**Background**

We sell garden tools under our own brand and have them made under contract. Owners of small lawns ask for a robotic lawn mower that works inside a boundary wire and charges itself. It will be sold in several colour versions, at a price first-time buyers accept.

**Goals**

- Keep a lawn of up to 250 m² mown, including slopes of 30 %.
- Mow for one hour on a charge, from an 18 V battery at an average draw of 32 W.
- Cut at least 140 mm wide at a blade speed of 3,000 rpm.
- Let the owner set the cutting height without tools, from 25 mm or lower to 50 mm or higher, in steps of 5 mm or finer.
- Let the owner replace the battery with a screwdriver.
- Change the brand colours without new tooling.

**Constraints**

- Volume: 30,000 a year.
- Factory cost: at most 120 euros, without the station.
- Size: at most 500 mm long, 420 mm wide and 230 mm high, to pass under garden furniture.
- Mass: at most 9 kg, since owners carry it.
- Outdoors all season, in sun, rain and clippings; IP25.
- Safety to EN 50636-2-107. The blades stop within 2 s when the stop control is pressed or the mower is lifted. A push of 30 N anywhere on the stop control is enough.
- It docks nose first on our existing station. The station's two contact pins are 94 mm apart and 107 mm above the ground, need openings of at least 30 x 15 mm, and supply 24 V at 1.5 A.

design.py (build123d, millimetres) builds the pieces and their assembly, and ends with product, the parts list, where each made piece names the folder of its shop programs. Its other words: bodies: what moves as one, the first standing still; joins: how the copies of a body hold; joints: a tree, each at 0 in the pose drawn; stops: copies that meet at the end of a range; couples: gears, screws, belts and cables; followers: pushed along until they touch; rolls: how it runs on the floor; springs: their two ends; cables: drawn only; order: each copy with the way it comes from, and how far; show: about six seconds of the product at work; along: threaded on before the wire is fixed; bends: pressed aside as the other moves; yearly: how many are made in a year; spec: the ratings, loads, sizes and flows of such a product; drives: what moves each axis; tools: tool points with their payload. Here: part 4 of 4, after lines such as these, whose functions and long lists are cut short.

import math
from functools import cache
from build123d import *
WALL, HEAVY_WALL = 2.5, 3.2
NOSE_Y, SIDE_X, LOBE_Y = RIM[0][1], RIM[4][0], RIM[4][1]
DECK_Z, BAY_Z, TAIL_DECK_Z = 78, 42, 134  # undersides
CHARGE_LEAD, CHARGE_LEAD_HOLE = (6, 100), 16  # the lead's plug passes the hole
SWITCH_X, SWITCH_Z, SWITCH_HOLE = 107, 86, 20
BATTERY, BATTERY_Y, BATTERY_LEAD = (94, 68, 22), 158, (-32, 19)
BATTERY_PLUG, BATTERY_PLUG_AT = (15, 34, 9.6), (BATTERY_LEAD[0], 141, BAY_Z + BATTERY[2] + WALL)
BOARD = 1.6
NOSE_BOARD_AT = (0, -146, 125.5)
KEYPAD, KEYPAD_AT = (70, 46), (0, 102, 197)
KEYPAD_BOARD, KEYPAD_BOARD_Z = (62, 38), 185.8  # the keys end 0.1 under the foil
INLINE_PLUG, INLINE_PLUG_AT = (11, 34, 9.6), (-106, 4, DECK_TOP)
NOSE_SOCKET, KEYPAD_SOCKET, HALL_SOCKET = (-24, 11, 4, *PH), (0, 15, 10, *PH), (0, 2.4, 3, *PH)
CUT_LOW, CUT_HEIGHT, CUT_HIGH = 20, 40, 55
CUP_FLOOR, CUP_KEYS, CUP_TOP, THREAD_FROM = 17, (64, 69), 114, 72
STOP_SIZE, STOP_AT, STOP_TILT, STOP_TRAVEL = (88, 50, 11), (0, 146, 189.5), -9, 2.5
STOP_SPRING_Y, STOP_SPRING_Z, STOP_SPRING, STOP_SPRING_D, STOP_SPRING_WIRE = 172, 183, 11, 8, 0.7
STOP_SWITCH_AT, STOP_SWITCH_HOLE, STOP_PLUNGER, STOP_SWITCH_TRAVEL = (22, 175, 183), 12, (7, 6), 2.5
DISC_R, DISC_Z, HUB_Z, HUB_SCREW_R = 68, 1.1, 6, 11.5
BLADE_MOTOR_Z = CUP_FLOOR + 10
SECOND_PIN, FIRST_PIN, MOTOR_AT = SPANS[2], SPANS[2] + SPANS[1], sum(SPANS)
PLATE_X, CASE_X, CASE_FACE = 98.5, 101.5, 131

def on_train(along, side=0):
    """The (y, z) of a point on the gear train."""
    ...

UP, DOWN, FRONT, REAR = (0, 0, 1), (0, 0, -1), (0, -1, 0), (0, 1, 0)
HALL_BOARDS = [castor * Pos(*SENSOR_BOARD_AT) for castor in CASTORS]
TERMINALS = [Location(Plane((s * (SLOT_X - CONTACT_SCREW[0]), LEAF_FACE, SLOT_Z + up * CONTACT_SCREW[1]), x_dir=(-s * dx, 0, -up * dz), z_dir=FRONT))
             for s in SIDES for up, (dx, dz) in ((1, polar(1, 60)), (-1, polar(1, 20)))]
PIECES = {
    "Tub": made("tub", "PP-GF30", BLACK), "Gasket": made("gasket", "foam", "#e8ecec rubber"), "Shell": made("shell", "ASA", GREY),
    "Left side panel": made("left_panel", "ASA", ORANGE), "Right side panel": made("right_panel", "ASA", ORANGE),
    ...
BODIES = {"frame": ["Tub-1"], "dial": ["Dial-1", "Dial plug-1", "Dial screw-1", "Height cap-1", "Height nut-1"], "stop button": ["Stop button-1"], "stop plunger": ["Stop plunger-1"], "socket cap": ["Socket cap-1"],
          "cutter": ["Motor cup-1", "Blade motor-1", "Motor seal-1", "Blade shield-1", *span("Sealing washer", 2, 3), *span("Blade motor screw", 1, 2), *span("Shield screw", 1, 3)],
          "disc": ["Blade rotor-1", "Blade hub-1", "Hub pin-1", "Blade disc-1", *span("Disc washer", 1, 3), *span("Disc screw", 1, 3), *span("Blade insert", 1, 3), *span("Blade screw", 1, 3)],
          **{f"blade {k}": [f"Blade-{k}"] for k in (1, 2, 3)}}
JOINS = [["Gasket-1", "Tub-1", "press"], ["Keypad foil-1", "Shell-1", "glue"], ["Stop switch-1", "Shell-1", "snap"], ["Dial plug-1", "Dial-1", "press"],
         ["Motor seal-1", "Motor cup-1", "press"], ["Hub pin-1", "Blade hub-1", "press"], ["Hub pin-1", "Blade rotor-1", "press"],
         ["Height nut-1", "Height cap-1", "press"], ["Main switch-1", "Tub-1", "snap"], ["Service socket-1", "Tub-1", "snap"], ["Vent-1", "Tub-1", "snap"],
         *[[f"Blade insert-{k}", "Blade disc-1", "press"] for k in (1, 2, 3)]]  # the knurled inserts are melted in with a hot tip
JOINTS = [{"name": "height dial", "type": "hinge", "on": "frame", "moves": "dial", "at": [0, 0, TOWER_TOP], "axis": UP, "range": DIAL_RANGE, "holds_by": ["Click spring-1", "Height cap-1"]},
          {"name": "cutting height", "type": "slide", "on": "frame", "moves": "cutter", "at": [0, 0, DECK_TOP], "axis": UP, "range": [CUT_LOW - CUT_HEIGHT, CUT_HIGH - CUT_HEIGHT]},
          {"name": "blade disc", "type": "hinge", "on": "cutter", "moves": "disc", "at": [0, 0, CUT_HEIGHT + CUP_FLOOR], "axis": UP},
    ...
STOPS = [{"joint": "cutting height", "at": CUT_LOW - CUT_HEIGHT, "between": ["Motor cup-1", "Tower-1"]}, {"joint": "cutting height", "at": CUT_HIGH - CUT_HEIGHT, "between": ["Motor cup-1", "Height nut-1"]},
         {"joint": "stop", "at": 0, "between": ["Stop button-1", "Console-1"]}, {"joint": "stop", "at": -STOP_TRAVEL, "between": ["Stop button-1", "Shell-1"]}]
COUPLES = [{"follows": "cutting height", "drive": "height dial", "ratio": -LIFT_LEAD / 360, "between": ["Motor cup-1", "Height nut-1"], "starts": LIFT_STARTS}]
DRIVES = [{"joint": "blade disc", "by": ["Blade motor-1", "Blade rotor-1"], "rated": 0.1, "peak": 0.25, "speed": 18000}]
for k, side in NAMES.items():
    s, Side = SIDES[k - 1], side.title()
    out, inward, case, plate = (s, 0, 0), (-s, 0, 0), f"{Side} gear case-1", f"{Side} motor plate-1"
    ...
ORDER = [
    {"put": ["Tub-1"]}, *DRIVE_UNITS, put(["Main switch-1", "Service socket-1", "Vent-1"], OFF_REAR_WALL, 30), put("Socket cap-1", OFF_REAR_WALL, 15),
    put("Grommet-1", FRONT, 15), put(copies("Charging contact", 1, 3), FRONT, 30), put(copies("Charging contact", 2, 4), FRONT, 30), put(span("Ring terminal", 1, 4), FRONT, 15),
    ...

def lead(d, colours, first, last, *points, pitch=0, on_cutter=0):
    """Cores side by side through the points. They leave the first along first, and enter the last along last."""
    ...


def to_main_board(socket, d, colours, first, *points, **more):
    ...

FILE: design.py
def side_entry(board_at, socket):
    """The mouth of a socket that faces the rear."""
    return Vector(board_at) + (socket[0], socket[1] + 6.2, BOARD + 2.5)


def plug_end(plug_at, size, way):
    """The front (-1) or rear (1) face of an inline plug."""
    return Vector(plug_at) + (0, way * size[1] / 2, size[2] / 2)


def from_terminal(place, colour):
    """A core from the barrel of a ring terminal into the sheath of the charging lead."""
    start, end = (place * Pos(9, 0, 1.5)).position, Vector(CHARGE_LEAD[0], NOSE_Y - 4, CHARGE_LEAD[1])
    way = (end - start).normalized()
    return lead(1.5, [colour], place.x_axis.direction, (way + REAR).normalized(), start, end - way * 1.2)


def from_blade_motor(socket, d, colours, x, z, *points):
    """A lead from the motor's tail through the slots of cup and tower, at height z on the cup."""
    z, tail_z = CUT_HEIGHT + z, CUT_HEIGHT + BLADE_MOTOR_Z + 70
    return to_main_board(socket, d, colours, (-0.5, 0.85, 0), (x, 14, tail_z), (x - 16, 29, z + 22), (-23, 21, z + 9), (-36, 2, z), (-46, 0, z), (-74, 0, z), *points, on_cutter=6)


DRIVE_CORES = ["red", "yellow", "black", "orange", "dark blue", "white"]
MOTOR_TAIL = (PLATE_X - 64, on_train(MOTOR_AT)[0], on_train(MOTOR_AT)[1] + 9)

# Supply rails
#   Battery, 15 to 21 V, 8 A peak: battery lead, 10 A fuse, main switch. It feeds the three motor drivers and the step-down converter, which cuts out under 15 V.
#   Charge, 24 V 1.5 A from the station: contacts, charging lead, inline plug, fuse, diode, and a charger chip that needs neither pack nor controller to start.
#   It gives 1.2 A and then 21.0 V to 0.7 %, wakes a flat pack with 0.12 A, and reads the pack's thermistor (the blue core).
#   5 V 1 A (step-down converter): gate driver, stop loop, relay, buzzer. 3.3 V 0.3 A (regulator): controller, radio, encoders, boundary sensor board, Hall boards, keypad.
# Drivers and inputs
#   Each drive motor: an H-bridge limited to 1 A, on six cores with the encoder. The controller reads its shunt: an obstacle shows as 0.4 A where
#   the slope that the tilt sensor gives asks for less (0.1 A on the level), and a hard knock as the tilt sensor's interrupt.
#   Blade motor: a relay in its plus core and a low-side switch for 8 A. The relay at rest shorts the motor through 2.2 ohms, which stops the disc in 0.9 s.
#   Stop: a normally closed switch on two cores feeds the relay's coil. An open loop, or a controller that misses its watchdog, also clears a latch
#   that turns the blade's switch off and makes both bridges short their windings, until the mower is started again at the keypad.
#   Lift sensors: a Hall board each, on three cores. Boundary coils: four cores. Keypad: ten cores. The service socket is a USB device port.
#   The steering and the answer to lift, tilt and obstacles are firmware, which is left out
# Every lead comes made up and tested: the charging lead with its ring terminals, its grommet and a plug that passes the grommet's hole.
CABLES = [
    *lead(1.8, ["red", "blue", "black"], UP, FRONT, (BATTERY_LEAD[0], BATTERY_Y + BATTERY_LEAD[1] + 4, BAY_Z + BATTERY[2]), (BATTERY_LEAD[0], 173, 73), plug_end(BATTERY_PLUG_AT, BATTERY_PLUG, 1)),
    *to_main_board("battery", 1.8, ["red", "blue", "black"], FRONT, plug_end(BATTERY_PLUG_AT, BATTERY_PLUG, -1), (-46, 110, 72), (-64, 128, 76), (-58, 172, 88), (-66, 205, 106), (-98, 214, 122),
                   (-118, 194, 142), (-116, 150, 156), (-98, 120, 162)),
    *to_main_board("switch", 1.8, ["red", "red"], FRONT, (-SWITCH_X, LOBE_Y - 21.5, SWITCH_Z), (-102, 205, 95), (-92, 203, 118), (-88, 206, 144), (-86, 198, 158)),
    *to_main_board("service", 3.5, ["black"], FRONT, (SWITCH_X, LOBE_Y - 19.5, SWITCH_Z), (98, 204, 100), (82, 212, 130), (72, 208, 156)),
    *[core for place, colour in zip(TERMINALS, ("red", "red", "black", "black")) for core in from_terminal(place, colour)],
    *lead(5, ["black"], REAR, REAR, (CHARGE_LEAD[0], NOSE_Y - 4, CHARGE_LEAD[1]), (CHARGE_LEAD[0] - 0.5, -157, 100.5), (3, -130, 117), (4, -104, 118), (-26, -83, 118), (-70, -54, 108), plug_end(INLINE_PLUG_AT, INLINE_PLUG, -1)),
    *to_main_board("charge", 1.6, ["red", "yellow"], REAR, plug_end(INLINE_PLUG_AT, INLINE_PLUG, 1), (-106, 42, 98), (-90, 62, 130), (-56, 92, 156)),
    *from_blade_motor("blade", 1.8, ["red", "black"], 12, CUP_KEYS[0] + 1.3, (-92, 30, 110), (-68, 66, 138), (-34, 92, 164)),
    *from_blade_motor("blade speed", 1.2, ["grey"] * 3, 7, CUP_KEYS[0] + 3.4, (-87, 28, 116), (-62, 63, 144), (-16, 90, 167)),
    *to_main_board("right drive", 1.3, DRIVE_CORES, (1, 0, 0), (-MOTOR_TAIL[0], *MOTOR_TAIL[1:]), (-18, 83, 122), (-6, 86, 146), (8, 97, 160)),
    *to_main_board("left drive", 1.3, DRIVE_CORES, (-1, 0, 0), MOTOR_TAIL, (20, 81, 125), (22, 81, 148), (32, 96, 160)),
    *to_main_board("nose", 1.4, ["white"] * 4, REAR, side_entry(NOSE_BOARD_AT, NOSE_SOCKET), (-16, -108, 130), (22, -84, 133), (62, -52, 137), (80, 0, 140), (72, 56, 146), (60, 94, 153)),
    *to_main_board("left lift", 1.4, ["white"] * 3, REAR, side_entry(HALL_BOARDS[0].position, HALL_SOCKET), (101, -50, 120), (97, 10, 129), (89, 62, 143), (83, 96, 152)),
    *to_main_board("right lift", 1.4, ["white"] * 3, REAR, side_entry(HALL_BOARDS[1].position, HALL_SOCKET), (-101, -50, 122), (-94, 10, 138), (-76, 62, 156), (-64, 98, 156)),
    # The two leads of the top lie in loops, so that it lifts far enough to reach their plugs
    *to_main_board("stop", 1.2, ["white"] * 2, DOWN, Vector(STOP_SWITCH_AT) - (0, 0, 14), (19, 186, 162), (2, 202, 160), (-34, 194, 158), (-54, 168, 160), (-32, 150, 162), (2, 166, 160), (16, 186, 155)),
    *to_main_board("keypad", 1, ["white"] * 10, DOWN, (KEYPAD_AT[0], KEYPAD_AT[1] + KEYPAD_SOCKET[1], KEYPAD_BOARD_Z - KEYPAD_SOCKET[4]), (3, 120, 167), (22, 126, 162),
                   (62, 122, 164), (92, 138, 164), (88, 166, 162), (58, 168, 160), (45, 184, 156))]

product = {
    "name": "Robotic lawn mower",
    "yearly": 30000,
    "pieces": PIECES, "bodies": BODIES, "joins": JOINS, "joints": JOINTS, "stops": STOPS, "couples": COUPLES, "drives": DRIVES,
    "tools": [{"on": "Blade disc-1", "at": [0, 0, CUT_HEIGHT + HUB_Z - WALL], "payload_kg": 0}],
    "rolls": {"along": FRONT, "wheels": [["left wheel", "Tyre-1"], ["right wheel", "Tyre-2"], ["left roller", "Castor roller-1"], ["right roller", "Castor roller-2"]]},
    "bends": [["Click spring-1", "Height cap-1"], ["Cup seal-1", "Motor cup-1"]],
    "followers": [{"joint": "stop plunger", "between": ["Stop plunger-1", "Stop button-1"], "toward": 1}],
    "springs": [{"copy": "Stop spring-1", "from": ["frame", [0, STOP_SPRING_Y, STOP_SPRING_Z]], "to": ["stop button", [0, STOP_SPRING_Y, STOP_SPRING_Z + STOP_SPRING]]}],
    "cables": CABLES,
    "order": ORDER,
    "show": [{"move": {"height dial": 180}, "seconds": 1.2}, {"move": {"blade disc": 720}, "seconds": 0.8, "steady": True},
             {"move": {"roll": 500, "blade disc": 3600}, "seconds": 2.5, "steady": True}, {"move": {"stop": -STOP_TRAVEL}, "seconds": 0.4}, {"move": {"stop": 0, "height dial": -120}, "seconds": 1.2}],
    "spec": {"size": [372, 443, 206], "grams": 8000, "volts": 18, "watts": 32, "run_hours": 1, "ip": 25, "use": "outdoor", "rpm": 3000},
}
